**Background**

A joint purchasing body for city parks and museums is tendering for ride-on walking dinosaurs. An attendant runs the ride in exhibition halls, with one child aboard. This brief covers the walking frame with its drives and controls. Foam and skin come later, from others. About 100 a year are needed.

**Goals**

- Carry a child of up to 60 kg; the seat and each footrest must hold 1,000 N.
- Really walk: each front foot lifts at least 40 mm, at 10 to 20 m a minute.
- Nod the head, work the jaw and sway the tail while walking.
- Let the child steer both ways by a handlebar.
- End every ride with all four feet on the floor.
- Last 1,500 hours of walking with the heaviest rider.
- Give eight five-minute rides between charges.

**Constraints**

- Level, hard, dry floors indoors.
- At most 2.5 m long and 0.75 m wide, to pass doors and lifts; seat no higher than 0.85 m.
- At most 90 kg without skin, so that four people can lift it into a van.
- 24 V on board, 340 W at full work. The buyer's 24 V, 2 A chargers have a 5.5 x 2.5 mm plug.
- Visitors push and pull: 50 N by hand anywhere on head, body or tail.
- A latching emergency stop and a key switch within the attendant's reach. No single electrical fault may keep the ride walking once either is off.
- Bearings, chains if any, and batteries must be stock items in standard sizes, so that spares can be tendered separately.
- The maker is a small metal fabrication shop. It has no moulds or press dies, and can't machine a whole frame; its frames come out a millimetre or two from true.

# The design

**What the frame has to carry**

Rider and frame weigh 60 + 68 kg, or 1,256 N. While one front foot is up, the ride stands on three wheels. With the front wheels at about x = 52 and the rear at 695, the line from one front foot to the opposite rear wheel crosses the middle at x = 373. The centre of gravity must stay behind it, and the feet's swing moves the line back by about 90 mm before the other foot lands. So the seat is centred at 622 and the batteries at 794. One front foot then carries less than half the weight, 630 N at most.

**How it walks**

| Choice | Alternative | Why it loses |
|---|---|---|
| Front legs on cranks, rear legs swung by links | Driven wheels and dummy legs | No foot lifts |
| One gait motor | A motor for each leg | Four drives must be kept in phase |
| Front wheels stand across the body | Front wheels that roll lengthwise | They need a ratchet to push and a swivel to steer |
| Gait motor near mid-length | Motor beside the crankshaft | 4.7 kg moves ahead of the balance line, into the head drive's room |
| Spherical bearings in rockers and links | Plain bushes | They bind on pins that a welded cage leaves out of parallel |

The cranks have 26 mm throw and stand 180° apart, so the feet differ by up to 52 mm in height. A 244 mm rocker guides each front leg 145 mm above its crank pin. The foot's travel grows to 104 x 649 / 145 = 465 mm a turn, in two steps. A 600 mm link swings the rear leg, whose wheel rolls freely.

The front wheels grip lengthwise. When their motors run, they roll sideways and swing the front round. Their worms hold them otherwise.

**Torque at each axis**

| Axis | Needs | Gets |
|---|---|---|
| Crankshaft | Lift: 630 N x 0.026 m = 16 N m. Rolling at 3%: 38 N x 0.116 m = 4 N m | 15 N m x 25/13, less chain loss: 27 N m at 31 rpm |
| Front wheel | Rolling: 19 N x 0.045 m = 0.9 N m | 4 N m x 40/19 = 8 N m |
| Jaw crank | Jaw and skin, to be measured | 3 N m at 16 mm: 188 N in the rod |

The gait motor's current limit of 18 A, against 8 A rated, allows 60 N m. The long chain's 15-tooth sprocket has a 30.5 mm pitch radius, so its pull is 2.0 kN; 08B chain breaks near 18 kN.

The front wheel stands 125 mm outside the crankshaft's bearing: 630 N gives 79 N m, or 51 MPa in the 25 mm shaft. A foot that strikes a kerb may bring 115 N m (an estimate, to be tested), or 75 MPa. The hip's two 6005 bearings, 44 mm apart, then take 2.6 kN each, against about 6.5 kN static rating.

**A cage that parts can enter from the side**

The rails stand 200 mm apart and 250 mm above each other. The side bays have no diagonals, because crankshaft, countershaft and control box go in through them. The price is that every step twists the cage. Low rails and middle posts therefore have 4 mm walls, top rails and front posts 3 mm, and the other 25 mm tubes 2 mm.

Two 6 mm ribs under the 2 mm seat stand on the top rails. Under 1,000 N each rail takes 250 N at the front rib: 24 N m over 1,022 mm³, or 24 MPa.

Each footrest's two stays meet the arm 101 mm inboard of the plate's middle. With 1,000 N on the plate, 92 mm behind the arm, the 25 x 2 square arm with its rounded corners sees 85 MPa in bending and 44 MPa in torsion, together about 114 MPa. A rib under the plate carries the load round the arm.

**Joints that forgive welding**

Link eyes have 2 mm free on each side, so they can tilt. Forks are welded 2 mm wider than what goes into them, and shims fill what the weld's pull leaves. Bearing seats are bored after welding.

**Feet, head and tail**

The front wheel's hub must centre a gear and have tapped holes for its screws, so it is made here, with a glued tyre. The gear is 63 mm across and clears the floor by 13.5 mm when upright. The motor's cheek reaches slightly lower and meets a stone first. The rear wheels are bought castor wheels.

An eccentric of 12 mm throw nods the head. With 50 N on the snout, 385 mm from the neck pivot, the nod rod sees up to 430 N when the head is at its lowest and the rod's lever is 45 mm. This force passes 53 mm beside the root of the rod's 16 mm spigot: 23 N m, or 57 MPa. The right rear leg sways the tail by a rod, and a gearmotor in the skull works the jaw.

**Materials and processes for 100 a year**

| Pieces | Material | Process and what it asks |
|---|---|---|
| Cage, legs, links | S235 tube | Sawn and notched in jigs; few diameters |
| Lugs, forks, pads | S235 plate | Laser-cut; lead-ins on fork edges |
| Hoops, contour rods | S235 rod, mostly 5 to 8 mm | Bent; few radii |
| Rear axle, cranks, hip and rocker housings | S355 | Turned or milled; stock left in housings for boring |
| Crankshaft, countershaft, gears | C45 | Turned; keyways milled, gears hobbed |
| Pivot and wheel spacers | 42CrMo4 | Turned from quenched and tempered bar; they bear the M12 bolts' 17 kN |
| Control box, lid | Aluminium 5052 | Laser-cut and bent |
| Handlebar, post | Stainless 304 | Sawn, TIG welded |
| Front hubs and tyres | Aluminium 6061, polyurethane | Turned; tyre bored from tube |

Motors, bearings, chains, sprockets, batteries and switches are bought.

**Power, stopping and leads**

Two 12 V, 20 Ah batteries feed the control box through a 30 A fuse. Key switch and emergency stop each cut the main relay's coil and also the supply to controller and gate drivers. Neither a welded relay contact nor a failed transistor then keeps the ride walking. If both cuts hung on one circuit, a short in the panel's lead or a stuck key contact would keep it live. So each switch has two contacts, and there are two circuits, each with its own lead and plug: one for the relay's coil, one for controller and gate drivers. A two-lobed cam marks where all feet are down, and the ride ends there. Foot leads are tied to rail and thigh, with a free bow at the hip.

**Building and servicing**

1. Weld the cage; hang the gait motor; slide in countershaft and crankshaft; close and tension the chains.
2. Fit the control box, then the legs with rockers and links, shimming each fork.
3. Add handlebar, head and tail, then weld on the outer contour rods.
4. Fit board, lid and batteries through the opening under the seat. Four screws release the seat for service.

**Check against the brief**

| Target | Verdict |
|---|---|
| 60 kg rider | To be tested, with fatigue life |
| 1,000 N on seat and footrests | To be tested: about 114 MPa in the arm; 145 MPa estimated in the rib's corner |
| 40 mm foot lift | Met: about 50 mm, both feet; balance to the end of the step, with a light child and with the skin on, to be worked out and tested |
| 10 to 20 m a minute | To be tested: 14.5 without slip |
| Head, jaw and tail move | Met as a bare frame: they swing about 28°, 30° and 25°; to be tested under the skin |
| Steering both ways | To be tested with the controller: the wheels' 89 mm a second swings the front about 8° a second |
| Four feet down at the end | To be tested with the controller; missed after an emergency stop in mid-step (see below) |
| 1,500 hours | To be tested: 1,800 estimated at the middle post's foot |
| Eight rides a charge | To be tested: 14.1 A for 40 minutes is 9.4 Ah |
| Length, width, seat height | Met by the bare frame: 2.26 m with head and tail stretched out, 0.66 and 0.75 m; the skin may add 0.24, 0.09 and 0.10 m |
| 90 kg | To be weighed: about 68 kg |
| 24 V, 340 W, charger plug | Voltage and plug met: two 12 V batteries, a 5.5 x 2.5 mm jack for 5 A. Power to be measured: with the controls, 14.1 A x 24 V = 338 W |
| 50 N by hand | To be tested: 57 MPa in the nod rod, 124 MPa in the longest belly rod span |
| Emergency stop and key switch in reach | Met: both on the right rump, about 0.6 m above the floor |
| Stop despite one fault | To be tested on the first board: a short in one circuit leaves the other cut |
| Stock spares | Met: bearings 6005, 6903, 6911, GE12C, GE20C, KP004 and KFL005; rod ends SI6T/K and SI12T/K; flanged sintered bushes of 8 and 20 mm bore; 08B-1 chain; 12 V, 20 Ah batteries |
| Small shop, frames 1 to 2 mm from true | No moulds, press dies or machining of a whole frame; fit to be tested on the first cage |

Weak spots:

- The stepping foot carries less than half the weight, so it may slip on a 1:12 ramp.
- The footrests' middles lie 71 mm outside those of the wheels. With all feet down, 1,000 N on a plate's middle tips with 71 N m against 144 N m from the frame's weight. After an emergency stop in mid-step, the same load on the side of the raised front foot tips the ride onto that foot. The attendant should lift the child on or steady the ride. After such a stop the attendant must help the child off on the side of the front foot that stands; there the frame's weight holds as it does with all feet down. This stays open: the buyer has yet to say whether attendants can do so. If not, the controller must finish the step once the stop is released and start is pressed afresh, before the child gets off.
- The cage welds need inspection after a loaded run, before foam hides them. Weld lives scatter too widely for 1,800 hours to cover 1,500 unseen, so the skin's maker is told to leave an opening at each middle post's foot for regular inspection.
- The jaw can pinch with over 100 N at its tip; a bite that spares fingers is missed so far. Its drive reverses at the current limit, but that needs a test. A spring in the jaw rod must give way before a finger is hurt, also near the hinge; its force and the room for its stroke have to be worked out, and a stiff skin may then keep the jaw from shutting.

The jaw's spring isn't in the model below yet, and holds up its release.

design.py (build123d, millimetres) builds the pieces and their assembly, and ends with product, the parts list, where each made piece names the folder of its shop programs. Its other words: bodies: what moves as one, the first standing still; joins: how the copies of a body hold; joints: a tree, each at 0 in the pose drawn; stops: copies that meet at the end of a range; loops: pins that close a linkage; couples: gears, screws, belts and cables; rolls: how it runs on the floor; springs: their two ends; cables: drawn only; order: each copy with the way it comes from, and how far; show: about six seconds of the product at work; along: threaded on before the wire is fixed; carries: the load of its use; yearly: how many are made in a year; spec: the ratings, loads, sizes and flows of such a product; drives: what moves each axis; tools: tool points with their payload; balances: it walks, flies, swims or balances. Part 1 of 5:

FILE: design.py
"""Ride-on walking dinosaur: the welded steel skeleton with its drives, before foam and skin.

x runs from snout to tail. A worm gearmotor turns the crankshaft through two chains. Each front leg rides on a crank
pin and is guided by a rocker, so that its foot steps; a long link swings the rear leg, which rolls. The front wheels
stand across the body: they grip lengthwise, and steer when their motors run. An eccentric nods the head, the right
rear leg wags the tail, and a gearmotor in the skull works the jaw. Rockers and links ride on spherical bearings, so
that the pins of the welded cage needn't be parallel. A ride ends with all four feet on the floor.
All places count in the cage's own frame; STANCE sets the whole on the floor, in mid-step.
"""
import math
from functools import cache

from build123d import *


LEFT, RIGHT = SIDES = (-1, 1)  # sign of y

# Cage
TUBE, WALL = 25, 2
SIDE_WALL, HEAVY_WALL = 3, 4  # top rails and front posts; low rails and middle posts. Every step twists the cage, and their welds are as thick as the wall
HALF = 100  # middle to rail
TOP_Z, LOW_Z = 690, 440
MID_X, REAR_X, RAIL_END = 295, 695, 769
POST_OVER = 14  # the front posts run past the rails
LAND = 6  # a notched tube ends this far from the axis that it meets
TOP_CROSS_X = (515, 743)  # a battery lifts out between the control box and the second
STEERING_CROSS_X = 268
CAP_T, SOCKET_TUBE_D = 2, 20
AXLE_D, AXLE_LAND = 33, 13
PLATE_X, PLATE_T = (290, 500), 4
PLATE_WINDOW = (358, 66, 50, 40)  # x, y, length, width
GUSSET, RAIL_PAD, RAIL_PAD_X = (45, 55, 4), (40, 25, 6), 440  # length, depth or width, thickness
SEAT_X, SEAT_CENTRE_Z, SEAT_T, SEAT_ANGLE = (510, 735), 605, 2, 45
SEAT_CORNER, SEAT_RIB_T, SEAT_RIB_HALF, SEAT_SCREWS = 8, 6, 103, (55, 720)  # y and z of the screws
SEAT_LUG_W, SEAT_LUG_T, SEAT_LUG_IN = 20, 4, 6
ARM, ARM_HALF = 25, 325
FOOTREST, FOOTREST_AT = (168, 88, 4), (33, 287)  # length, width, thickness; behind the arm, from the middle
FOOTREST_RIB, FOOTREST_RIB_Y = (33, 6, 12), 275  # depth at the arm and at its ends, and how far these stay inside the plate
STAY = ((97, 560), (186, 410))  # y, z of its ends

# Gait drive
CRANK_X, CRANK_Z, THROW, CRANK_POSE = 52.5, 504, 26, -75
CRANKSHAFT_D, SHAFT_D = 25, 20
CRANK_Y, CRANK_T, CRANK_BORE_L, CRANK_HUB, CRANK_BOSS = 114, 25, 25.5, 43, 34
PINCH_ANGLE, PINCH_ARM, PINCH_SEAT, PINCH_LUG, SLIT = 75, 18.5, 9.5, (25, 12, 4), 2  # the crank's M8 clamp; lug: reach, half width, corner
FLANGE_BOLTS, FLANGE_UNIT, FLANGE_RING = 75, (95, 60, 8, 16), (32, 22.5)  # flange bearing KFL005: length, width, flange, height; its inner ring
PAD_Y, PAD_T, PAD_TOP, PAD_AFT = 99, 6, 52, 34
BLOCK_H, BLOCK_BOLTS, BLOCK_FOOT = 28, 80, (100, 20, 9)  # pillow block KP004
PARK_POSE, PARK_Y, PARK_CAM = -15, 58, (38, 30, 8, 12)  # all feet are down at this angle of the crank; cam: hub, reach and width of a lobe, thickness
PARK_TAB_W, PARK_TAB_T = 24, 4
PITCH, ROLLER, TOOTH_W, SPROCKET_L = 12.7, 8.51, 7.2, 28  # chain 08B-1
LONG_CHAIN, DROP_CHAIN = (15, 15, 66), (25, 13, 42)  # teeth, teeth, links
LONG_CHAIN_Y, DROP_CHAIN_Y = -65, -16
COUNTER_Z, COUNTER_BLOCK_Y, COUNTER_Y = 519, (-37, 60), (-71, 68)  # one bearing stands between the two chains
SHORT_SPROCKET_L = 20  # the long chain's sprocket lies close against that bearing
PEDESTAL_SPAN, PEDESTAL_WEB, PEDESTAL_T = 128, 10, 20  # between the middles of its legs
JACK_Z, JACK_HORN, JACK_L = 5, 13, 30  # the M8 jack screws and the horns that they turn in, above the deck; a screw's length
COUNTER_SLIDE, GEARBOX_SLIDE = (-3, 10), (-3, 21)  # fore and aft; takes up 1.5% of wear in both chains at once before the gearbox meets the box's strap
GEARBOX_Y, GEARBOX_DROP, WORM_DROP = 40, 50, 40
GEARBOX_BOLTS = [(x, y) for x in (-32, 32) for y in (-30, 30)]
KEYS = {25: (8, 20, 4, 3.3), 20: (6, 20, 3.5, 2.8), 10: (3, 10, 1.8, 1.4)}  # DIN 6885 by shaft: width, length, depth in shaft, in hub
KEY_HEIGHTS = {25: 7, 20: 6, 10: 3}

# Legs
LEG_D, UPPER_D, LEG_WALL, LEG_Y = 42, 34, 3, 170
SHIN_WALL = 2
FRONT_UPPER_WALL = 6  # the rocker bends this tube to and fro at every step; its fillet weld on the hip boss is as thick as the wall
HIP_D, HIP_W, HIP_LAND, UPPER_LAND = 55, 56, 20, 23
TOP_BOSS_D, ROCKER_EYE_D, LINK_EYE_D, PIVOT_W = 46, 50, 38, 42
FRONT_LEVER, REAR_LEVER, LUG_ARM = 145, 140, 60
KNEE_DROP, SPLAY = 200, 13
FRONT_DROP, REAR_DROP = 459, 395  # hip to wheel axle; the cage is level at half stroke
ROCKER_Z, ROCKER_L, ROCKER_W = 632, 244, 28
LINK_L = 600
LUG_T, LUG_W, CLEVIS_DEEP, CLEVIS_T, SIDE_GAP = 5, 38, 36, 6, 2  # the gap lets an eye tilt by more than a degree
# Each of the ten forks is welded 2 wider than what goes into it, and may pull in by that much. Shims of 0.1 to 1 fill what is left, to within 0.1.
SHIM, FORK_LEAD = (12.1, 18, 1), 1  # shim ring to DIN 988, one a side; chamfer on a fork's inner edges
SEAT_PRESS, SEAT_EASE = 0.02, 0.4  # bearing seats are N7; a hip's outer seat is deeper than its bearing goes, so that the nut loads no balls
BEARING_6005, BEARING_6903, BEARING_6911 = (25, 32, 47, 12), (17, 21.2, 30, 7), (55, 62, 80, 13)  # bore, inner ring, outside, width
GE12, GE20 = (12, 18, 22, 10, 7), (20, 29, 35, 16, 12)  # spherical plain bearings to ISO 12240-1: bore, ball, outside, inner and outer width
PIN_SPIGOT, ROOT_R, LEAD_IN = 16, 0.6, 1.5

# Feet
WHEEL_D, WHEEL_W, WHEEL_HUB, WHEEL_RIM, WHEEL_BOSS = 90, 36, 44, 70, 40
FORK_T, FORK_W, FORK_UP, FORK_DOWN = 6, 78, 83, 28
CHEEK_T = 4  # the rear forks, and the front cheeks that carry no motor
SKID_DOWN = 32  # the motor's cheek reaches below the gear, and meets a stone or a lip before the teeth do
FRONT_GAP, REAR_GAP, HUB_GAP, WHEEL_PLAY, TYRE_GLUE = 56, 48, 2.5, 0.4, 0.1
MODULE, GEAR_TEETH, PINION_TEETH, BACKLASH, PINION_Y = 1.5, 40, 19, 0.15, -21  # the teeth stay 10 above the floor as the foot lands
GEAR_W, GEAR_BOSS, GEAR_BOSS_D, GEAR_SPIGOT = 11, 4, 54, (32, 3)
GEAR_SCREWS = [Vector(21.5, 0).rotate(Axis.Z, a) for a in (0, 120, 240)]
WORM_OFFSET, CAN_D, CAN_BACK, FOOT_CAN, JAW_CAN = 24, 52, 28, (42, 152), (32, 108)  # wiper-type gearmotors; shaft to the can's flange and to its end
CAN_SCREW_R, COVER_SCREW_R, JAW_STEADY = 31, 21, (-11, 42)  # the jaw's gearmotor has a fourth, tapped foot
MOTOR_EARS, MOTOR_EAR_L = [(27, -19), (-8.5, -32), (-33, 3)], 24
MOTOR_PILOT, MOTOR_SHAFT_D, HUB_FROM, HUB_W = 40, 10, 6.5, 12
GEARCASE_L, TERMINAL_BLOCK, TERMINAL_X = 54, (20, 20, 12), 14

# Neck, head and jaw; the head's sizes count from the neck pivot
NECK_X, NECK_PIVOT, HEAD_POSE = -165, (-212, 568), 15
NECK_HOOP = [(30, 485), (64, 530), (64, 610), (35, 645)]
SKULL_X, SKULL_HOOP = -12, [(30, -68), (60, -20), (60, 50), (38, 80)]
MUZZLE_X, MUZZLE_HOOP = -205, [(50, -34), (50, 68)]
SNOUT_TIP, SNOUT_PAD = (-366, 42), (54, 32, 16)
KEEL_Y, JAW_MOTOR, NOD_PIN = -13, (-56, 20), (8, 50)
JAW_PIVOT, JAW_POSE, JAW_L, JAW_PIN, JAW_THROW, JAW_CRANK_POSE = (-217, -25), -21, 118, (52, 52), 16, 180
ECCENTRIC, STRAP_D, STRAP_T, HORN_UP = 12, 92, 20, 58  # the eccentric that nods the head
HORN_X, HORN_OVER, NOD_SPIGOT = (-16, 14), 13, 16
BOSS_D, BOSS_L, BUSH_FLANGE, HINGE_PLAY = 16, 12, 2, 0.6
HINGE_LUG_W, HINGE_LUG_T, HINGE_BUSH = 22, 6, (8, 12, 8, 16, BUSH_FLANGE)  # bush: bore, outside, length, flange, its thickness
ROD_END_SIZES = {6: (12.7, 9, 18, 6.75, 30, 10, 11, 5, 12), 12: (22.2, 16, 30, 12, 50, 17.5, 19, 6.5, 22)}  # ISO 12240-4: ball, its width, eye, its width, height, neck, flats, their length, thread
BALL_W, ROD_END_H = ({d: sizes[n] for d, sizes in ROD_END_SIZES.items()} for n in (1, 4))
NUT_M6_H, JAM_H = 5.2, {6: 3, 8: 4, 12: 6}
WASHERS = {6: (6.4, 12, 1.6), 8: (8.4, 16, 1.6), 12: (13, 24, 2.5), 16: (17, 30, 4)}

# Tail; its own sizes count from the tail pivot
TAIL_BASE_X, TAIL_Z, TAIL_BASE_R = 1012, 562, 66
TAIL_ARM, TAIL_RING_X, TAIL_RING_R, TAIL_POSE = 47, 12, 64, -3
TAIL_L, TAIL_CROSS_X, TAIL_ROD = 595, 216, 5
TAB_W, TAB_T, TAB_ARM, TAB_UP, TAB_TURN = 20, 6, 20, 107, 12  # the tabs of the tail's rod

# Contour rods
ROD, HEAVY_ROD = 6, 8
BITE = 0.02  # crossing rods sink into each other as they are welded
CHEST_X, CHEST_HOOP = -9.5, [(75, 385), (172, 470), (208, 620), (150, 722)]
BELLY_RING, RUMP_RING = (352, 543, 204), (RAIL_END + CAP_T + ROD / 2, 540, 172)  # x, z, radius
ARCH_X, ARCH_ANGLE, HANGER_X = (335, 497), 51, 890
SPINE_ROD_Y, CROSS_ROD_L = 17, 190
BACK_TIE = [(346, -22, 753), (409, 23, 750)]

# Handlebar
STEER_X, BAR_Z, BAR_D, BAR_WALL, BAR_HALF = 217, 1012, 22, 1.5, 180
SOCKET, SOCKET_Z, STEER_BUSH = 45, (645, 700), (20, 26, 20, 32, 3)  # bush: bore, outside, length, flange, its thickness
STEM_COLLAR, POST_Z, POST_WALL = 6, 750, 2.5
LEVER_L, LEVER_W, LEVER_T, STEER_RANGE = 68, 20, 5, 25
SENSORS, STOP_R, PIN_D = (48, 31), 66, 12  # radius, angle
SENSOR_L, SENSOR_GAP = 61, 2
SPRING_D, SPRING_WIRE, SPRING_COILS, SPRING_FREE, ANCHOR_X = 20, 2, 26, 86, 48
BUTTONS = [(25, -45), (25, -75), (46, -60)]  # start, stop and reverse, where the two leads end

# Batteries and control box
TRAY_X, TRAY_HALF, TRAY_T, TRAY_RIM, TRAY_BACK, TRAY_BAR_X = (580, 901), 83, 2, 28, 55, 600
BATTERY, BATTERY_X = (181, 77, 167), 794  # two 12 V 20 Ah cases stand in the tray when the ride is in use
POLES, POLE_TAP, LUG_THICK = (-76.5, 23.5, 4), 8, 0.8  # x, y and height of a battery's M5 terminals
STOP_ROD_L, BATTERY_PLAY = 140, 1.5
BOX_X, BOX_Z, BOX_HALF, BOX_DEEP, SHEET = 500, 578, 84, 40, 1.5
BOX_HIGH, LID_LIP, BOX_SCREWS, LID_SCREW_X, LID_SCREW_Z = 176, 17, (76, 74), 31.5, 60
BOARD, BOARD_AT, BOARD_HOLES, STANDOFF = (120, 124, 1.6), (-8, 18), (55, 57), 8
CONNECTORS = {  # GX12, GX16 and SP21 by thread: flange, front, back, nut's flats and height, plug's ring, length and cable
    12: (15, 9.5, 10, 14, 2, 15, 34, 5), 16: (19, 11.5, 12, 18, 2, 19, 39, 7), 21: (26, 14, 16, 24, 3, 27, 56, 12)}
PORT_KINDS = {"Motor": (16, 2), "Battery": (21, 2), "Gait": (21, 3), "Sensor": (12, 3), "Button": (12, 5), "Panel": (12, 4), "Driver": (12, 2)}  # thread, pins: no plug fits another kind
POWER_X, POWER_PORTS = 19, [("Motor", -60), ("Motor", -36), ("Motor", -12), ("Battery", 17), ("Gait", 48)]  # in the box's floor, the feet and the jaw first
SIGNAL_X, SIGNAL_PORTS = 14, list(zip(["Sensor"] * 3 + ["Button"] * 2 + ["Panel", "Driver"], range(-60, 61, 20)))  # in its right wall
FUSE_PEG = (5.6, -30.4)  # locates the main fuse's holder
POWER_HEADERS, SIGNAL_HEADERS = (-46, -35, -19, 8, 34), (-36, -23, -10, 3, 16, 29, 42)  # where the sockets' pigtails plug into the board
FUSE_HOLDER, FUSE_X = (36, 30, 13), 836

# The attendant's panel lies in the skin of the right rump
PANEL_X, PANEL_W, PANEL_L, PANEL_H = 838, 136, 64, 25
PANEL_PARTS = [((34, 0), 22.3), ((-8, -14), 19.2), ((-8, 16), 12.2)]  # place and hole of emergency stop, key switch and charging socket
STOP_BLOCK_X, KEY_POLE_Y = (-5.5, 5.5), (-3, 3)  # each switch has one contact for the relay's coil and one for the gate drivers

LEAD_D, THIGH_TIES, RAIL_TIE_X, STRUT_TIE = 5, (135, 185), 135, 60  # the motors' leads and where they are tied

CLEARANCE, SUNK_HEAD, M12_HOLE = {5: 5.5, 6: 6.6, 8: 9}, {5: 11.2, 6: 13.44}, 12.2  # holes for screws; heads to ISO 10642

BASE = (Align.CENTER, Align.CENTER, Align.MIN)
HANG = (Align.CENTER, Align.CENTER, Align.MAX)


# ---------------------------------------------------------------- layout

def side_view(x, z):
    return Vector(x, 0, z)


def meet(a, ra, b, rb):
    """Where two links of the side view meet, above the line from a to b."""
    span = (b - a).length
    along, way = (ra**2 - rb**2 + span**2) / (2 * span), (b - a) / span
    return a + way * along + side_view(-way.Z, way.X) * math.sqrt(ra**2 - along**2)


def aim(a, b):
    """A frame at a with x toward b, in the side view."""
    return Pos(a) * Rot(0, math.degrees(math.atan2(a.Z - b.Z, b.X - a.X)), 0)


def upright(a, b):
    """A frame at a with z toward b, in the side view."""
    return aim(a, b) * Rot(0, 90, 0)


def outward(s, y):
    """A frame at y from the middle, with z pointing out of flank s."""
    return Pos(0, s * y, 0) * Rot(-90 * s, 0, 0)


def along(a, b):
    return Plane(a, z_dir=Vector(b) - Vector(a)).location


def point(frame, *at):
    return (frame * Pos(*at)).position


def pitch_radius(teeth):
    return PITCH / 2 / math.sin(math.pi / teeth)


def centres(n1, n2, links):
    c = links * PITCH / 3
    for _ in range(20):
        a = math.asin((pitch_radius(n1) - pitch_radius(n2)) / c)
        c = (links - (n1 + n2) / 2 - (n1 - n2) * a / math.pi) * PITCH / 2 / math.cos(a)
    return c


def chain_pins(n1, n2, links, gap):
    """The pins of a chain whose first sprocket has a tooth gap at that angle, and the angle of a gap of the second."""
    r1, r2, c = pitch_radius(n1), pitch_radius(n2), centres(n1, n2, links)
    a = math.degrees(math.asin((r1 - r2) / c))
    run, wrap = c * math.cos(math.radians(a)) / PITCH, n2 * (0.5 - a / 180)
    phase = (2 * run + wrap + (a - 90 - gap) * n1 / 360) % 1
    pins = []
    for s in (k + phase for k in range(links)):
        if s < run:
            pins.append(Vector(s * PITCH, r1).rotate(Axis.Z, -a))
        elif s < run + wrap:
            pins.append(Vector(c, 0) + Vector(0, r2).rotate(Axis.Z, -a - (s - run) * 360 / n2))
        elif s < 2 * run + wrap:
            pins.append(Vector(c, 0) + Vector((run + wrap - s) * PITCH, -r2).rotate(Axis.Z, a))
        else:
            pins.append(Vector(0, -r1).rotate(Axis.Z, a - (s - 2 * run - wrap) * 360 / n1))
    return pins, 90 - a - (phase - run) % 1 * 360 / n2


def rise(a, b):
    return math.degrees(math.atan2(b.Z - a.Z, b.X - a.X))


RAIL_TOP, LOW_TOP = TOP_Z + TUBE / 2, LOW_Z + TUBE / 2
CRANK_AT = side_view(CRANK_X, CRANK_Z)
COUNTER_AT = CRANK_AT + side_view(math.sqrt(centres(*LONG_CHAIN) ** 2 - (COUNTER_Z - CRANK_Z) ** 2), COUNTER_Z - CRANK_Z)
DROP = RAIL_TOP - GEARBOX_DROP - COUNTER_Z
GEARBOX_AT = COUNTER_AT + side_view(math.sqrt(centres(*DROP_CHAIN) ** 2 - DROP**2), DROP)
LONG_PINS, COUNTER_GAP = chain_pins(*LONG_CHAIN, -CRANK_POSE - rise(CRANK_AT, COUNTER_AT))
COUNTER_TURN = COUNTER_GAP + rise(CRANK_AT, COUNTER_AT)
DROP_PINS, MOTOR_GAP = chain_pins(*DROP_CHAIN, COUNTER_TURN - rise(COUNTER_AT, GEARBOX_AT))
CRANK = Pos(CRANK_AT) * Rot(0, CRANK_POSE, 0)  # x points to the keys
COUNTER = Pos(COUNTER_AT) * Rot(0, -COUNTER_TURN, 0)
OUTPUT = aim(COUNTER_AT, GEARBOX_AT) * Pos(centres(*DROP_CHAIN), 0, 0) * Rot(0, -MOTOR_GAP, 0)
CRANKS = {LEFT: CRANK, RIGHT: CRANK * Rot(0, 180, 0)}

ROCKER_AT, AXLE_AT = side_view(MID_X, ROCKER_Z), side_view(REAR_X, LOW_Z)
HIP = {s: point(CRANKS[s], -THROW, 0, 0) for s in SIDES}
FRONT_TOP = {s: meet(HIP[s], FRONT_LEVER, ROCKER_AT, ROCKER_L) for s in SIDES}
FRONT = {s: upright(HIP[s], FRONT_TOP[s]) for s in SIDES}
LUG = {s: point(FRONT[s], LUG_ARM, 0, 0) for s in SIDES}
REAR_TOP = {s: meet(LUG[s], LINK_L, AXLE_AT, REAR_LEVER) for s in SIDES}
REAR = {s: upright(AXLE_AT, REAR_TOP[s]) for s in SIDES}
ROCKER = {s: aim(ROCKER_AT, FRONT_TOP[s]) for s in SIDES}
LINK = {s: aim(LUG[s], REAR_TOP[s]) for s in SIDES}
HIP_Y, ROCKER_Y = LEG_Y - HIP_W / 2, LEG_Y - HIP_W / 2 + ROCKER_W / 2
FOOT_Y = LEG_Y + KNEE_DROP * math.tan(math.radians(SPLAY))
FRONT_FOOT = {s: FRONT[s] * Pos(0, s * FOOT_Y, -FRONT_DROP) for s in SIDES}
REAR_FOOT = {s: REAR[s] * Pos(0, s * FOOT_Y, -REAR_DROP) for s in SIDES}
LEGS = [frame[s] * Pos(0, s * LEG_Y, 0) * Rot(0, 0, 90 - 90 * s) for frame in (FRONT, REAR) for s in SIDES]  # y points outward
BIG_JOINTS = [frame[s] * outward(s, HIP_Y) for frame in (FRONT, REAR, ROCKER) for s in SIDES]  # front hips, rear hips, rocker pins
BIG_WIDTHS = [HIP_W] * 4 + [ROCKER_W] * 2
ROCKER_BALL = ROCKER_W - GE20[3] / 2  # from the eye's inner face
SMALL_JOINTS = [  # tops of the front legs, link eyes, tops of the rear legs; z runs from the bolt's head to its nut
    *[Pos(FRONT_TOP[s]) * outward(s, LEG_Y) for s in SIDES],
    *[Pos(at[s]) * outward(s, LEG_Y) * Rot(180, 0, 0) for at in (LUG, REAR_TOP) for s in SIDES]]
CLEVISES = [frame[s] * Pos(length, s * LEG_Y, 0) for frame, length in ((ROCKER, ROCKER_L), (LINK, LINK_L)) for s in SIDES]
LUG_Y = PIVOT_W / 2 + SIDE_GAP

STANDING = [foot.position for foot in (REAR_FOOT[LEFT], REAR_FOOT[RIGHT], FRONT_FOOT[LEFT])]
PLUMB = (STANDING[1] - STANDING[0]).cross(STANDING[2] - STANDING[0]).normalized()
TILT = Plane((0, 0, 0), x_dir=Vector(0, 1, 0).cross(PLUMB), z_dir=PLUMB).location.inverse()
STANCE = Pos(0, 0, WHEEL_D / 2 + 0.5 - PLUMB.dot(STANDING[0])) * TILT  # 0.5: the treads stand on their edges

PINION_AT = Vector(0, PINION_Y, math.sqrt((MODULE * (GEAR_TEETH + PINION_TEETH) / 2) ** 2 - PINION_Y**2))
FRONT_WHEELS = [FRONT_FOOT[s] * Plane((-FRONT_GAP / 2, 0, 0), x_dir=PINION_AT, z_dir=(1, 0, 0)).location for s in SIDES]
REAR_WHEELS = [REAR_FOOT[s] * outward(-s, -WHEEL_HUB / 2) for s in SIDES]
GEAR_Z = HUB_GAP + WHEEL_W
FOOT_MOTOR = PINION_AT + Vector(FRONT_GAP / 2 + FORK_T, 0, 0)

HEAD = Pos(side_view(*NECK_PIVOT)) * Rot(0, HEAD_POSE, 0)
JAW = HEAD * Pos(side_view(*JAW_PIVOT)) * Rot(0, JAW_POSE, 0)
JAW_DRIVE = HEAD * Plane((JAW_MOTOR[0], KEEL_Y, JAW_MOTOR[1]), x_dir=(-1, 0, 0), z_dir=(0, -1, 0)).location
MOTORS = [FRONT_FOOT[s] * Plane(FOOT_MOTOR, x_dir=(0, 0, 1), z_dir=(-1, 0, 0)).location for s in SIDES] + [JAW_DRIVE]
MOTOR_SHAFTS = [FRONT_FOOT[s] * Plane(FOOT_MOTOR, x_dir=PINION_AT, z_dir=(-1, 0, 0)).location for s in SIDES] + [JAW_DRIVE * Rot(0, 0, JAW_CRANK_POSE)]
NECK_BOSS_Y, JAW_BOSS_Y = (y + HEAVY_ROD / 2 - BUSH_FLANGE - HINGE_PLAY for y in (NECK_HOOP[1][0], MUZZLE_HOOP[0][0] + 4))
TAIL_BOSS_Z = TAIL_BASE_R + HEAVY_ROD / 2 - BUSH_FLANGE - HINGE_PLAY
TAIL_AT = side_view(TAIL_BASE_X + TAIL_ARM, TAIL_Z)
TAIL = Pos(TAIL_AT) * Rot(0, 0, TAIL_POSE)
HINGES = [  # neck, tail, jaw; at the tapped boss's face, z outward, x toward what the lug is welded to
    *[Pos(HEAD.position) * outward(s, NECK_BOSS_Y) for s in SIDES],
    *[Pos(TAIL_AT) * Rot(0, 0, 180) * Rot(90 - 90 * s, 0, 0) * Pos(0, 0, TAIL_BOSS_Z) for s in SIDES],
    *[JAW * outward(s, JAW_BOSS_Y) for s in SIDES]]
JAW_LEVER_Y = KEEL_Y - HUB_FROM
LEG_TAB = REAR[RIGHT] * Pos(0, LEG_Y, TAB_UP) * Rot(0, 0, -TAB_TURN) * Pos(UPPER_D / 2 + TAB_ARM, TAB_T / 2, 0) * Rot(90, 0, 0)
TAIL_TAB = TAIL * Pos(TAIL_RING_X, TAIL_RING_R + HEAVY_ROD / 2 + TAB_ARM, -TAB_T / 2) * Rot(0, 0, 90)
STUDS = [  # faces that carry an M6 rod end: jaw crank, jaw lever, right rear leg, tail
    MOTOR_SHAFTS[2] * Pos(-JAW_THROW, 0, HUB_FROM + HUB_W),
    JAW * Pos(side_view(*JAW_PIN)) * outward(LEFT, BOSS_L - JAW_LEVER_Y),
    LEG_TAB * Pos(0, 0, TAB_T), TAIL_TAB * Pos(0, 0, TAB_T)]
BALLS = [stud * Pos(0, 0, NUT_M6_H + BALL_W[6] / 2) for stud in STUDS]
NOD_FACE = HEAD * Pos(side_view(*NOD_PIN)) * outward(RIGHT, KEEL_Y)
NOD_BALL = NOD_FACE * Pos(0, 0, WASHERS[12][2] + BALL_W[12] / 2)
NOD_Y = NOD_BALL.position.Y
ECCENTRIC_AT = point(CRANK, 0, NOD_Y, -ECCENTRIC)
NOD_L = math.sqrt((NOD_BALL.position - ECCENTRIC_AT).length ** 2 - HORN_UP**2)
STRAP = aim(NOD_BALL.position, ECCENTRIC_AT) * Rot(0, -math.degrees(math.atan2(HORN_UP, NOD_L)), 0) * Pos(NOD_L, 0, -HORN_UP)
ROD_TO = [BALLS[n].position for n in (1, 0, 3, 2)] + [point(STRAP, 0, 0, HORN_UP)]
*ROD_ENDS, NOD_END = [Plane(ball.position, x_dir=Plane(ball).z_dir.cross(ball.position - to), z_dir=ball.position - to).location for ball, to in zip([*BALLS, NOD_BALL], ROD_TO)]

STEER = Pos(STEER_X, 0, 0)
LEVER_Z = SOCKET_Z[1] + STEER_BUSH[4] + STEM_COLLAR
SPINE_TOP = TOP_Z - TUBE / 2
SPRING_Z = LEVER_Z + LEVER_T + SPRING_D / 2 + 1
SPRING_X = (ANCHOR_X, STEER_X - LEVER_L)
STOP_ANGLE = STEER_RANGE + math.degrees(math.asin((LEVER_W + PIN_D) / 2 / STOP_R))
SENSOR_AT = [Vector(-SENSORS[0], 0).rotate(Axis.Z, -s * SENSORS[1]) for s in SIDES]
STOP_AT = [Vector(-STOP_R, 0).rotate(Axis.Z, -s * STOP_ANGLE) for s in SIDES]

SEAT_R = math.hypot(HALF, TOP_Z - SEAT_CENTRE_Z) + TUBE / 2
SEAT_TOP = side_view(sum(SEAT_X) / 2, SEAT_CENTRE_Z + SEAT_R + SEAT_T)
SEAT_FACES = [  # where a lug meets a rib, at the screws' height; y is up, and z points away from the rib
    Plane((x - e * (SEAT_LUG_IN + SEAT_LUG_T), 0, SEAT_SCREWS[1]), x_dir=(0, e, 0), z_dir=(e, 0, 0)).location for x, e in zip(TOP_CROSS_X, SIDES)]
SEAT_LUGS = [face * Pos(s * SEAT_SCREWS[0], 0, 0) for face in SEAT_FACES for s in SIDES]
TRAY_Z = LOW_Z + AXLE_D / 2
TRAY = Pos(sum(TRAY_X) / 2, 0, TRAY_Z)
BATTERY_Z = TRAY_Z + TRAY_T
TERMINALS = [Pos(BATTERY_X + POLES[0], s * BATTERY[1] / 2 + e * POLES[1], BATTERY_Z + BATTERY[2] + POLES[2]) for s in SIDES for e in SIDES]  # minus, link, link, plus
LUGS = [terminal * Rot(0, 0, turn) for terminal, turn in zip(TERMINALS, (0, 180, 180, 0))]
FUSE_PLACE = Pos(FUSE_X, 0, BATTERY_Z + BATTERY[2])
BOX = Plane((BOX_X, 0, BOX_Z), x_dir=(0, 1, 0), z_dir=(1, 0, 0)).location  # x across, y up, z toward the lid
BOARD_PLACE = BOX * Pos(*BOARD_AT, STANDOFF)
BOARD_POSTS = [(x * BOARD_HOLES[0], y * BOARD_HOLES[1]) for x in SIDES for y in SIDES]
BOX_HOLES = [(x * BOX_SCREWS[0], y * BOX_SCREWS[1]) for x in SIDES for y in SIDES]
PORTS = [  # kind and place of each socket, on the wall's inner face; z points out, and the key is at +y
    *[(kind, BOX * Pos(y, SHEET - BOX_HIGH / 2, POWER_X) * Rot(90, 0, 0)) for kind, y in POWER_PORTS],
    *[(kind, BOX * Pos(BOX_HALF - SHEET, z, SIGNAL_X) * Rot(0, 90, 0)) for kind, z in SIGNAL_PORTS]]
HEADERS = [(x, 8 - BOARD[1] / 2) for x in POWER_HEADERS] + [(BOARD[0] / 2 - 6, y) for y in SIGNAL_HEADERS]
BUTTON_PLACES = [STEER * Pos(*at, BAR_Z - BAR_D / 2) for at in BUTTONS]
CRANK_FACES = [CRANKS[s] * outward(s, CRANK_Y) for s in SIDES]
PINCH = Rot(0, 0, PINCH_ANGLE) * Pos(PINCH_ARM, 0, CRANK_T / 2) * Rot(-90, 0, 0)  # in a crank: the middle of the slit, z toward the screw's head
FLANGE_BEARINGS = [Pos(CRANK_AT) * outward(-s, -PAD_Y) * Rot(0, 0, 90) for s in SIDES]  # on the pads' inner faces, z inward
PARK_CAM_PLACE = CRANK * Rot(0, 90 - PARK_POSE, 0) * outward(RIGHT, PARK_Y)
PARK_TAB = Pos(CRANK_X, PARK_Y, LOW_Z - PARK_TAB_T / 2)
PARK_SENSOR = Pos(CRANK_X, PARK_Y, CRANK_Z - PARK_CAM[1] - SENSOR_GAP)
PEDESTAL_X = COUNTER_AT.X + sum(COUNTER_SLIDE) / 2
PILLOW_BLOCKS = [Pos(COUNTER_AT.X, y, COUNTER_Z - BLOCK_H) for y in COUNTER_BLOCK_Y]  # z up from the foot
BLOCK_RINGS = [block * Pos(0, 0, BLOCK_H) * Rot(0, 0, 90 - 90 * s) * Rot(90, 0, 0) for block, s in zip(PILLOW_BLOCKS, SIDES)]  # their grub screws face each other
PEDESTALS = [Pos(PEDESTAL_X, y, COUNTER_Z - BLOCK_H) for y in COUNTER_BLOCK_Y]
SPROCKETS = [CRANK * outward(RIGHT, LONG_CHAIN_Y), COUNTER * outward(RIGHT, LONG_CHAIN_Y), COUNTER * outward(RIGHT, DROP_CHAIN_Y), OUTPUT * outward(LEFT, -DROP_CHAIN_Y)]
HUB_MID, SHORT_HUB_MID = ((length - TOOTH_W) / 2 for length in (SPROCKET_L, SHORT_SPROCKET_L))  # a sprocket's key lies here
CHEST_TIES = [((-HALF + 4, 660), (-196, 660)), ((HALF - 4, 660), (196, 660)), ((-72, 447), (-116, 408)), ((72, 447), (116, 408)), ((36, 676), (36, 735))]


# ---------------------------------------------------------------- shapes that many pieces share

def tube(start, end, notches=(), d=TUBE, wall=WALL):
    """A tube along z. Each notch is (z, diameter, turn of its axis from x, side on which it runs out straight to clear a neighbour)."""
    with BuildPart() as piece:
        with BuildSketch(Plane.XY.offset(start)):
            Circle(d / 2)
            Circle(d / 2 - wall, mode=Mode.SUBTRACT)
        extrude(amount=end - start)
        for z, size, turn, flush in notches:
            with BuildSketch(Plane.YZ.rotated((0, 0, turn))):
                with Locations((0, z)):
                    Circle(size / 2)
                if flush:
                    with Locations((flush * d / 2, z)):
                        Rectangle(d, size)
            extrude(amount=d, both=True, mode=Mode.SUBTRACT, dir=Vector(1, 0, 0).rotate(Axis.Z, turn))
    return piece.part


def square_tube(length):
    with BuildPart() as piece:
        with BuildSketch():
            RectangleRounded(ARM, ARM, 2 * WALL)
            RectangleRounded(ARM - 2 * WALL, ARM - 2 * WALL, WALL, mode=Mode.SUBTRACT)
        extrude(amount=length)
    return piece.part


def turned(outside, inside=(), start=0, edge=0.5):
    """A turned piece along z from steps of (diameter, length), with both ends chamfered."""
    def contour(steps, way):
        z, points = start, []
        for d, length in steps:
            points += [(d / 2, z), (d / 2, z + length)]
            z += length
        (r0, z0), (r1, z1) = points[0], points[-1]
        return [(r0 - way * edge, z0), (r0, z0 + edge), *points[1:-1], (r1, z1 - edge), (r1 - way * edge, z1)]
    outer = contour(outside, 1)
    inner = contour(inside, -1) if inside else [(0, outer[0][1]), (0, outer[-1][1])]
    with BuildPart() as piece:
        with BuildSketch(Plane.XZ):
            Polygon(*outer, *inner[::-1], align=None)
        revolve(axis=Axis.Z)
    return piece.part


def seats(bearing, width, ease=0):
    """The bore of a housing with a ball bearing at each end; the second seat may be deeper."""
    seat, deep = bearing[2] - SEAT_PRESS, bearing[3]
    return [(seat, deep), (bearing[2] - 4, width - 2 * deep - ease), (seat, deep + ease)]


def belt(*circles):
    """The outline round circles of (x, y, radius), which follow each other anticlockwise."""
    rings = [(Vector(x, y), r) for x, y, r in circles]
    pairs = list(zip(rings, rings[1:] + rings[:1]))
    normals = [(b - a).normalized().rotate(Axis.Z, -math.degrees(math.acos((ra - rb) / (b - a).length))) for (a, ra), (b, rb) in pairs]
    with BuildSketch() as outline:
        with BuildLine():
            for ((a, ra), (b, rb)), normal, following in zip(pairs, normals, normals[1:] + normals[:1]):
                side = Line(a + normal * ra, b + normal * rb)
                TangentArc(side @ 1, b + following * rb, tangent=side % 1)
        make_face()
    return outline.sketch


def rims(piece, d, *heights):
    return piece.edges().filter_by(GeomType.CIRCLE).filter_by(lambda e: abs(2 * e.radius - d) < 0.001 and any(abs(e.arc_center.Z - z) < 0.001 for z in heights))


def bore_with_keyway(d):
    width, _, _, deep = KEYS[d]
    with BuildSketch() as bore:
        Circle(d / 2)
        Rectangle(d / 2 + deep, width, align=(Align.MIN, Align.CENTER))
    return bore.sketch


def key_place(d, z, turn=0):
    """The floor of a keyway in a shaft along z."""
    return Rot(0, 0, turn) * Pos(d / 2 - KEYS[d][2], 0, z) * Rot(0, 90, 0)


def keyed(shaft, keyways):
    with BuildPart() as piece:
        add(shaft)
        for d, z, turn in keyways:
            with BuildSketch(Plane(key_place(d, z, turn))):
                SlotOverall(KEYS[d][1], KEYS[d][0])
            extrude(amount=KEYS[d][2], mode=Mode.SUBTRACT)
    return piece.part


def bends(points, radius):
    """Start, middle and end of the arc at each corner of a bent rod."""
    points, arcs = [Vector(p) for p in points], []
    for a, corner, b in zip(points, points[1:], points[2:]):
        u, v = (a - corner).normalized(), (b - corner).normalized()
        half = math.radians(u.get_angle(v)) / 2
        arcs.append((corner + u * radius / math.tan(half), corner + (u + v).normalized() * radius * (1 / math.sin(half) - 1), corner + v * radius / math.tan(half)))
    return arcs


def centre_line(points, radius=0):
    here, edges = Vector(points[0]), []
    for arc in bends(points, radius):
        edges += [Edge.make_line(here, arc[0]), Edge.make_three_point_arc(*arc)]
        here = arc[2]
    return Wire([*edges, Edge.make_line(here, points[-1])])


def rod(line, d):
    with BuildPart() as piece:
        with BuildSketch(Plane(line @ 0, z_dir=line % 0)):
            Circle(d / 2)
        sweep(path=line)
    return piece.part


def pin(d, length):
    with BuildPart() as piece:
        Cylinder(d / 2, length, align=BASE)
    return piece.part


def hoop(x, half, radius, closed=True):
    """A hoop across the body from the corners of its right half, upward; a closed one has its seam low on the right."""
    right, left = [Vector(x, y, z) for y, z in half], [Vector(x, -y, z) for y, z in half[::-1]]
    if not closed:
        return centre_line(right + left, radius)
    seam, way = right[0] + (right[1] - right[0]) * 0.6, (right[1] - right[0]).normalized() * 0.25
    return centre_line([seam + way, *right[1:], *left, right[0], seam - way], radius)


def arc(x, z, radius, half_angle=179.9):
    """An arch or ring across the body, open at the bottom."""
    return Wire([Edge.make_three_point_arc(*(Vector(x, 0, z) + Vector(0, 0, radius).rotate(Axis.X, a) for a in (-half_angle, 0, half_angle)))])


def ring(x, z, radius):
    """A ring across the body with its seam low on the right."""
    return arc(x, z, radius).rotate(Axis((x, 0, z), (1, 0, 0)), 62)


def lay(points, d, radius, rests):
    """Shifts the corners of a rod until it lies on what it crosses. rests: {corner: (centre line, diameter)}."""
    points = [Vector(p) for p in points]
    for _ in range(9):
        for k, (line, size) in rests.items():
            gap, here, there = centre_line(points[max(k - 1, 0):k + 2], radius).distance_to_with_closest_points(line)
            points[k] += (here - there).normalized() * ((d + size) / 2 - BITE - gap)
    return points


def butt(a, b, d, first, second):
    """The ends of a straight rod that butts against two members, each (centre line, diameter), on the way from a to b."""
    ends = []
    for here, there, (line, size) in ((Vector(a), Vector(b), first), (Vector(b), Vector(a), second)):
        way = (there - here).normalized()
        here += way * size * 0.8
        for _ in range(4):
            here -= way * (Face(Wire.make_circle(d / 2, Plane(here, z_dir=way))).distance_to(line) - size / 2 + BITE)
        ends.append(here)
    return ends


def span(ends):
    return (Vector(ends[1]) - Vector(ends[0])).length


def member(a, b, d=TUBE):
    return centre_line([a, b]), d


def channel(width, high, length, t, radius):
    """A bent U along y, with its back on z = 0 and its legs rising."""
    with BuildPart() as piece:
        with BuildSketch(Plane.XZ):
            with Locations((0, high)):
                RectangleRounded(width, 2 * high, radius + t)
                RectangleRounded(width - 2 * t, 2 * (high - t), radius, mode=Mode.SUBTRACT)
            Rectangle(width, high, align=(Align.CENTER, Align.MIN), mode=Mode.INTERSECT)
        extrude(amount=length / 2, both=True)
    return piece.part


# ---------------------------------------------------------------- cage

def make_front_post():
    return tube(-POST_OVER, TOP_Z - LOW_Z + POST_OVER, wall=SIDE_WALL)


def make_middle_post():
    with BuildPart() as post:
        add(tube(LAND, TOP_Z - LOW_Z - LAND, [(0, TUBE, 0, 0), (TOP_Z - LOW_Z, TUBE, 0, 0)], wall=HEAVY_WALL))
        with Locations(Location((0, 0, ROCKER_Z - LOW_Z), (90, 0, 0))):
            Cylinder(PIN_SPIGOT / 2, 2 * TUBE, mode=Mode.SUBTRACT)
    return post.part


def make_rear_post():
    return tube(AXLE_LAND, TOP_Z - LOW_Z - LAND, [(0, AXLE_D, 90, 0), (TOP_Z - LOW_Z, TUBE, 0, 0)])


def make_top_rail():
    return tube(LAND, RAIL_END, [(0, TUBE, 0, 0)], wall=SIDE_WALL)


def make_low_rail():
    return tube(LAND, REAR_X - AXLE_LAND, [(0, TUBE, 0, 0), (REAR_X, AXLE_D, 90, 0)], wall=HEAVY_WALL)


def make_front_cross_tube():
    return tube(LAND - HALF, HALF - LAND, [(s * HALF, TUBE, 0, 1) for s in SIDES])


def make_cross_tube():
    return tube(LAND - HALF, HALF - LAND, [(s * HALF, TUBE, 0, 0) for s in SIDES])


def make_socket_tube():
    return tube(SOCKET / 2, HALF - 9, [(HALF, TUBE, 0, 0)], d=SOCKET_TUBE_D)


def make_tube_cap():
    return pin(TUBE, CAP_T)


def make_spine():
    return square_tube(STEER_X - SOCKET / 2 + TUBE / 4)


def make_footrest_arm():
    return square_tube(2 * ARM_HALF)


def make_footrest():
    with BuildPart() as rest:
        with BuildSketch():
            RectangleRounded(*FOOTREST[:2], 30)
        extrude(amount=FOOTREST[2])
    return rest.part


def make_footrest_rib():
    """Runs lengthwise under the plate and round the arm, whose top is its origin."""
    deep, tip, inset = FOOTREST_RIB
    fore, aft = (FOOTREST_AT[0] + s * (FOOTREST[0] / 2 - inset) for s in SIDES)
    heel = deep - ARM / 2
    with BuildPart() as rib:
        with BuildSketch() as flat:
            Polygon((fore, 0), (fore, -tip), (-heel, -deep), (heel, -deep), (aft, -tip), (aft, 0), align=None)
            fillet(flat.vertices().filter_by(lambda v: v.Y < 0), 4)
            RectangleRounded(ARM + 0.2, 2 * ARM, WALL, mode=Mode.SUBTRACT)
        extrude(amount=FOOTREST[2] / 2, both=True)
    return rib.part


def make_footrest_stay():
    return pin(HEAVY_ROD, round(math.dist(*STAY)))


def make_motor_plate():
    with BuildPart() as plate:
        with BuildSketch():
            with Locations((sum(PLATE_X) / 2, 0)):
                RectangleRounded(PLATE_X[1] - PLATE_X[0], 2 * HALF + 2, 3)
            with Locations(PLATE_WINDOW[:2]):
                RectangleRounded(*PLATE_WINDOW[2:], 4, mode=Mode.SUBTRACT)
            with Locations([(GEARBOX_AT.X + sum(GEARBOX_SLIDE) / 2 + x, GEARBOX_Y + y) for x, y in GEARBOX_BOLTS]):
                SlotCenterToCenter(GEARBOX_SLIDE[1] - GEARBOX_SLIDE[0], CLEARANCE[6], mode=Mode.SUBTRACT)  # the drop chain is tensioned here
        extrude(amount=PLATE_T)
    return plate.part


def make_bearing_pad():
    """Stands in the corner of post and low rail; the crankshaft slides into its slot from behind."""
    front, bottom, slot = TUBE / 2 - CRANK_X, LOW_TOP - CRANK_Z, CRANKSHAFT_D + 3
    with BuildPart() as pad:
        with BuildSketch() as flat:
            Polygon((front, bottom + 8), (front + 8, bottom), (PAD_AFT, bottom), (PAD_AFT, 0), (PAD_AFT / 2, PAD_TOP), (front, PAD_TOP), align=None)
            fillet(flat.vertices().group_by(Axis.Y)[-1].sort_by(Axis.X)[-1], 10)
            with Locations((PAD_AFT / 2, 0)):
                SlotCenterToCenter(PAD_AFT, slot, mode=Mode.SUBTRACT)
        extrude(amount=PAD_T)
        with GridLocations(0, FLANGE_BOLTS, 1, 2):
            Hole(CLEARANCE[8] / 2)
    return pad.part


def make_park_tab():
    with BuildPart() as tab:
        with BuildSketch():
            Circle(PARK_TAB_W / 2)
            Rectangle(PARK_TAB_W, HALF - TUBE / 2 - PARK_Y, align=(Align.CENTER, Align.MIN))
        extrude(amount=PARK_TAB_T)
        Hole(M12_HOLE / 2)
    return tab.part


def make_axle_gusset():
    """Hangs under the low rail and cradles the rear axle, which is its origin."""
    long, deep, t = GUSSET
    with BuildPart() as gusset:
        with BuildSketch() as flat:
            Polygon((-long / 2, -TUBE / 2), (-long / 2, -deep), (long / 2, -deep), (long / 2, -TUBE / 2), align=None)
            fillet(flat.vertices().group_by(Axis.Y)[0], 16)
            Circle(AXLE_D / 2, mode=Mode.SUBTRACT)
        extrude(amount=t / 2, both=True)
    return gusset.part


def make_rail_pad():
    with BuildPart() as pad:
        Box(*RAIL_PAD, align=HANG)
    return pad.part


PEDESTAL_H = COUNTER_Z - BLOCK_H - LOW_TOP
PEDESTAL_L, DECK_L = PEDESTAL_SPAN + PEDESTAL_WEB, PEDESTAL_SPAN - PEDESTAL_WEB
PEDESTAL_SLOT = COUNTER_SLIDE[1] - COUNTER_SLIDE[0] + CLEARANCE[8], CLEARANCE[8]


def pedestal_outline(stock=0):
    """Two legs, a deck with that much to mill off, and a horn at each end of it."""
    with BuildSketch() as outline:
        with Locations((0, -PEDESTAL_H)):
            Rectangle(PEDESTAL_L, PEDESTAL_H + JACK_HORN, align=(Align.CENTER, Align.MIN))
            RectangleRounded(DECK_L, 2 * (PEDESTAL_H - PEDESTAL_WEB), 4, mode=Mode.SUBTRACT)
        with Locations((0, stock)):
            Rectangle(DECK_L, JACK_HORN, align=(Align.CENTER, Align.MIN), mode=Mode.SUBTRACT)
    return outline.sketch


def make_pedestal():
    """Carries one pillow block between two jack screws, which tension the long chain and take the chains' pull both ways."""
    with BuildPart() as pedestal:
        extrude(pedestal_outline(), amount=PEDESTAL_T / 2, both=True)
        with BuildSketch(Plane.XZ):
            with GridLocations(BLOCK_BOLTS, 0, 2, 1):
                SlotOverall(*PEDESTAL_SLOT)
        extrude(amount=PEDESTAL_WEB, mode=Mode.SUBTRACT)
        with Locations((0, JACK_Z)):
            Cylinder(4, PEDESTAL_L, rotation=(0, 90, 0), mode=Mode.SUBTRACT)  # M8
    return pedestal.part


JOURNAL_D, ROCKER_JOURNAL_D = BEARING_6005[0] - 0.02, GE20[0] - 0.02  # the legs slide on by hand, and the nuts clamp the inner rings
COLLAR_D, ROCKER_COLLAR_D = 31, 26  # the shoulders that bear on the inner rings
JOURNAL_SHORT, JOURNAL_THREAD = 0.5, 27.5  # a journal ends inside its bearing; M16 for washer and lock nut
JOURNAL_L = HIP_W - JOURNAL_SHORT
HIP_PIN = [(JOURNAL_D, JOURNAL_L), (16, JOURNAL_THREAD)]


def make_rear_axle():
    end = [(COLLAR_D, 2), *HIP_PIN]
    with BuildPart() as axle:
        add(turned([*end[::-1], (AXLE_D, 2 * HIP_Y - 4), *end], start=-HIP_Y - JOURNAL_L - JOURNAL_THREAD, edge=1.3))
        fillet(rims(axle, JOURNAL_D, -HIP_Y, HIP_Y), ROOT_R)
        chamfer(rims(axle, JOURNAL_D, -HIP_Y - JOURNAL_L, HIP_Y + JOURNAL_L), LEAD_IN)
    return axle.part


ROCKER_SHOULDER, ROCKER_JOURNAL_L = HIP_Y + ROCKER_W - GE20[3] - HALF - TUBE / 2, GE20[3] - JOURNAL_SHORT


def make_rocker_pin():
    with BuildPart() as pin_:
        add(turned([(PIN_SPIGOT - 0.1, TUBE + 1), (ROCKER_COLLAR_D, ROCKER_SHOULDER), (ROCKER_JOURNAL_D, ROCKER_JOURNAL_L), (16, JOURNAL_THREAD)], start=-TUBE - 1, edge=1.3))
        chamfer(rims(pin_, ROCKER_JOURNAL_D, ROCKER_SHOULDER + ROCKER_JOURNAL_L), LEAD_IN)
    return pin_.part


def make_seat():
    with BuildPart() as seat:
        with BuildSketch(Plane.XZ):
            with Locations((0, SEAT_R + SEAT_T / 2)):
                Rectangle(SEAT_X[1] - SEAT_X[0], SEAT_T)
        revolve(axis=Axis.X, revolution_arc=2 * SEAT_ANGLE)
        fillet(seat.edges().filter_by(lambda e: abs(e.length - SEAT_T) < 0.01), SEAT_CORNER)
    return seat.part


def make_seat_rib():
    """Keeps the seat's arch from spreading, and stands on both top rails."""
    centre, foot = SEAT_CENTRE_Z - SEAT_SCREWS[1], RAIL_TOP - SEAT_SCREWS[1]
    with BuildPart() as rib:
        with BuildSketch():
            with Locations((0, centre)):
                Circle(SEAT_R)
            with Locations((0, foot)):
                Rectangle(2 * SEAT_RIB_HALF, SEAT_R, align=(Align.CENTER, Align.MIN), mode=Mode.INTERSECT)
            with Locations((0, 3)):
                SlotOverall(84, 24, mode=Mode.SUBTRACT)
        extrude(amount=-SEAT_RIB_T)
        with GridLocations(2 * SEAT_SCREWS[0], 0, 2, 1):
            Hole(3)  # M6
    return rib.part

def make_seat_lug():
    """Welded on with the seat screwed to it, so that no gap is left to draw shut."""
    with BuildPart() as lug:
        with BuildSketch():
            Circle(SEAT_LUG_W / 2)
            Rectangle(SEAT_LUG_W, SEAT_SCREWS[1] - TOP_Z - math.sqrt((TUBE / 2) ** 2 - SEAT_LUG_IN**2) + BITE, align=(Align.CENTER, Align.MAX))
        extrude(amount=SEAT_LUG_T)
        Hole(CLEARANCE[6] / 2)
    return lug.part


def make_tray_bar():
    with BuildPart() as bar:
        Box(25, 2 * HALF + 10, TRAY_Z - LOW_TOP, align=BASE)
    return bar.part


TRAY_L, TRAY_SLOTS = TRAY_X[1] - TRAY_X[0], (48, 5, 28, 124, -12)  # pitch, count, width, length, offset
TRAY_RELIEF = 2 * TRAY_T + 1


def tray_slots():
    with BuildSketch() as slots:
        with Locations((TRAY_SLOTS[4], 0)), GridLocations(TRAY_SLOTS[0], 0, TRAY_SLOTS[1], 1):
            RectangleRounded(*TRAY_SLOTS[2:4], 3)
    return slots.sketch


def make_battery_tray():
    with BuildPart() as tray:
        add(channel(2 * TRAY_HALF, TRAY_RIM, TRAY_L - 2 * TRAY_RELIEF, TRAY_T, TRAY_T), rotation=(0, 0, 90))
        add(channel(TRAY_L, TRAY_BACK, 2 * TRAY_HALF - 2 * TRAY_RELIEF, TRAY_T, TRAY_T))
        with Locations((-TRAY_L / 2, 0, TRAY_RIM)):
            Box(4 * TRAY_T, 2 * TRAY_HALF, TRAY_BACK, align=BASE, mode=Mode.SUBTRACT)
        extrude(tray_slots(), amount=TRAY_T, mode=Mode.SUBTRACT)
    return tray.part


def make_battery_stop():
    return pin(HEAVY_ROD, STOP_ROD_L)


BOX_STRAP = (20, TOP_Z - LOW_Z + 16, 5)
BOX_STRAP_Y, BOX_STRAP_Z = HALF - TUBE / 2 - BOX_STRAP[0] / 2, (TOP_Z + LOW_Z) / 2
BOX_STRAP_HOLES = [(BOX_SCREWS[0] - BOX_STRAP_Y, BOX_Z + s * BOX_SCREWS[1] - BOX_STRAP_Z) for s in SIDES]
TIE_HOLE_Z = 460


def make_box_strap():
    with BuildPart() as strap:
        Box(*BOX_STRAP)
        with Locations(BOX_STRAP_HOLES):
            Hole(2.5)  # M5
        with Locations((0, TIE_HOLE_Z - BOX_STRAP_Z)):
            Hole(CLEARANCE[6] / 2)  # for a cable tie
    return strap.part


# ---------------------------------------------------------------- hoops, struts and contour rods

NECK = hoop(NECK_X, NECK_HOOP, 16), HEAVY_ROD
CHEST = hoop(CHEST_X, CHEST_HOOP, 100), ROD
BELLY, RUMP = (ring(*BELLY_RING), ROD), (ring(*RUMP_RING), ROD)
BELLY_HALF = arc(*BELLY_RING, 90).rotate(Axis(side_view(*BELLY_RING[:2]), (1, 0, 0)), 90), ROD
ARCHES = [(arc(x, SEAT_CENTRE_Z, SEAT_R + ROD / 2 - BITE, ARCH_ANGLE), ROD) for x in ARCH_X]
TAIL_BASE = ring(TAIL_BASE_X, TAIL_Z, TAIL_BASE_R), HEAVY_ROD
RAILS = {(s, z): member((0, s * HALF, z), (RAIL_END, s * HALF, z)) for s in SIDES for z in (TOP_Z, LOW_Z)}
TAIL_STRUT_D, TAIL_STRUT_WAY = 16, (side_view(TOP_CROSS_X[1], TOP_Z), side_view(TAIL_BASE_X, TAIL_Z + TAIL_BASE_R))
TAIL_SLOPE = math.radians(rise(*TAIL_STRUT_WAY))
HANGER_Z = TOP_Z + (HANGER_X - TOP_CROSS_X[1]) * math.tan(TAIL_SLOPE) - ((TAIL_STRUT_D + HEAVY_ROD) / 2 - BITE) / math.cos(TAIL_SLOPE)
HANGER = hoop(HANGER_X, [(TRAY_HALF + HEAVY_ROD / 2, TRAY_Z + 6), (TRAY_HALF + HEAVY_ROD / 2, HANGER_Z)], 24, closed=False), HEAVY_ROD
CROSS_ROD = member(*((ARCH_X[1], s * CROSS_ROD_L / 2, RAIL_TOP + PLATE_T + ROD / 2) for s in SIDES), ROD)
STRINGER_R, NECK_STRUT_D, LOWER_STRUT_D, RUMP_TIE_Z = 48, 10, 12, 610


def cross_member(x, z):
    return member((x, -HALF, z), (x, HALF, z))


@cache
def stringer(name, s=LEFT):
    """The centre line of a contour rod on flank s."""
    front, back = NECK_X - 6, TAIL_BASE_X + 6
    points, rests = {
        "shoulder": ([(front, 55, 632), (CHEST_X, 153, 708), (BELLY_RING[0], 140, 699), (500, 118, 688), (RUMP_RING[0], 118, 675), (HANGER_X, 85, 638), (back, 52, 614)],
                     {0: NECK, 1: CHEST, 2: BELLY, 4: RUMP, 5: HANGER, 6: TAIL_BASE}),
        "flank": ([(front, 70, 551), (CHEST_X, 203, 568), (60, 209, 567), (BELLY_RING[0], 210, 553), (RUMP_RING[0] - 27, 199, 540), (RUMP_RING[0] + 8, 176, 538), (back, 56, 517)],
                  {0: NECK, 1: CHEST, 3: BELLY, 5: RUMP, 6: TAIL_BASE}),
        "belly": ([(front, 42, 490), (-90, 70, 462), (CHEST_X, 106, 403), (72, 104, 380), (BELLY_RING[0], 102, 359), (RUMP_RING[0], 92, 388), (905, 62, 420), (back, 40, 503)],
                  {0: NECK, 2: CHEST, 4: BELLY, 5: RUMP, 7: TAIL_BASE}),
        "back": ([(front, SPINE_ROD_Y, 651), (-88, SPINE_ROD_Y, 680), (CHEST_X, SPINE_ROD_Y, 729), (88, SPINE_ROD_Y, 748), (ARCH_X[0], SPINE_ROD_Y, 757), (ARCH_X[1] + 6, SPINE_ROD_Y, 757)],
                 {0: NECK, 2: CHEST, 4: ARCHES[0], 5: ARCHES[1]}),
    }[name]
    return centre_line(lay([(x, s * y, z) for x, y, z in points], ROD, STRINGER_R, rests), STRINGER_R)
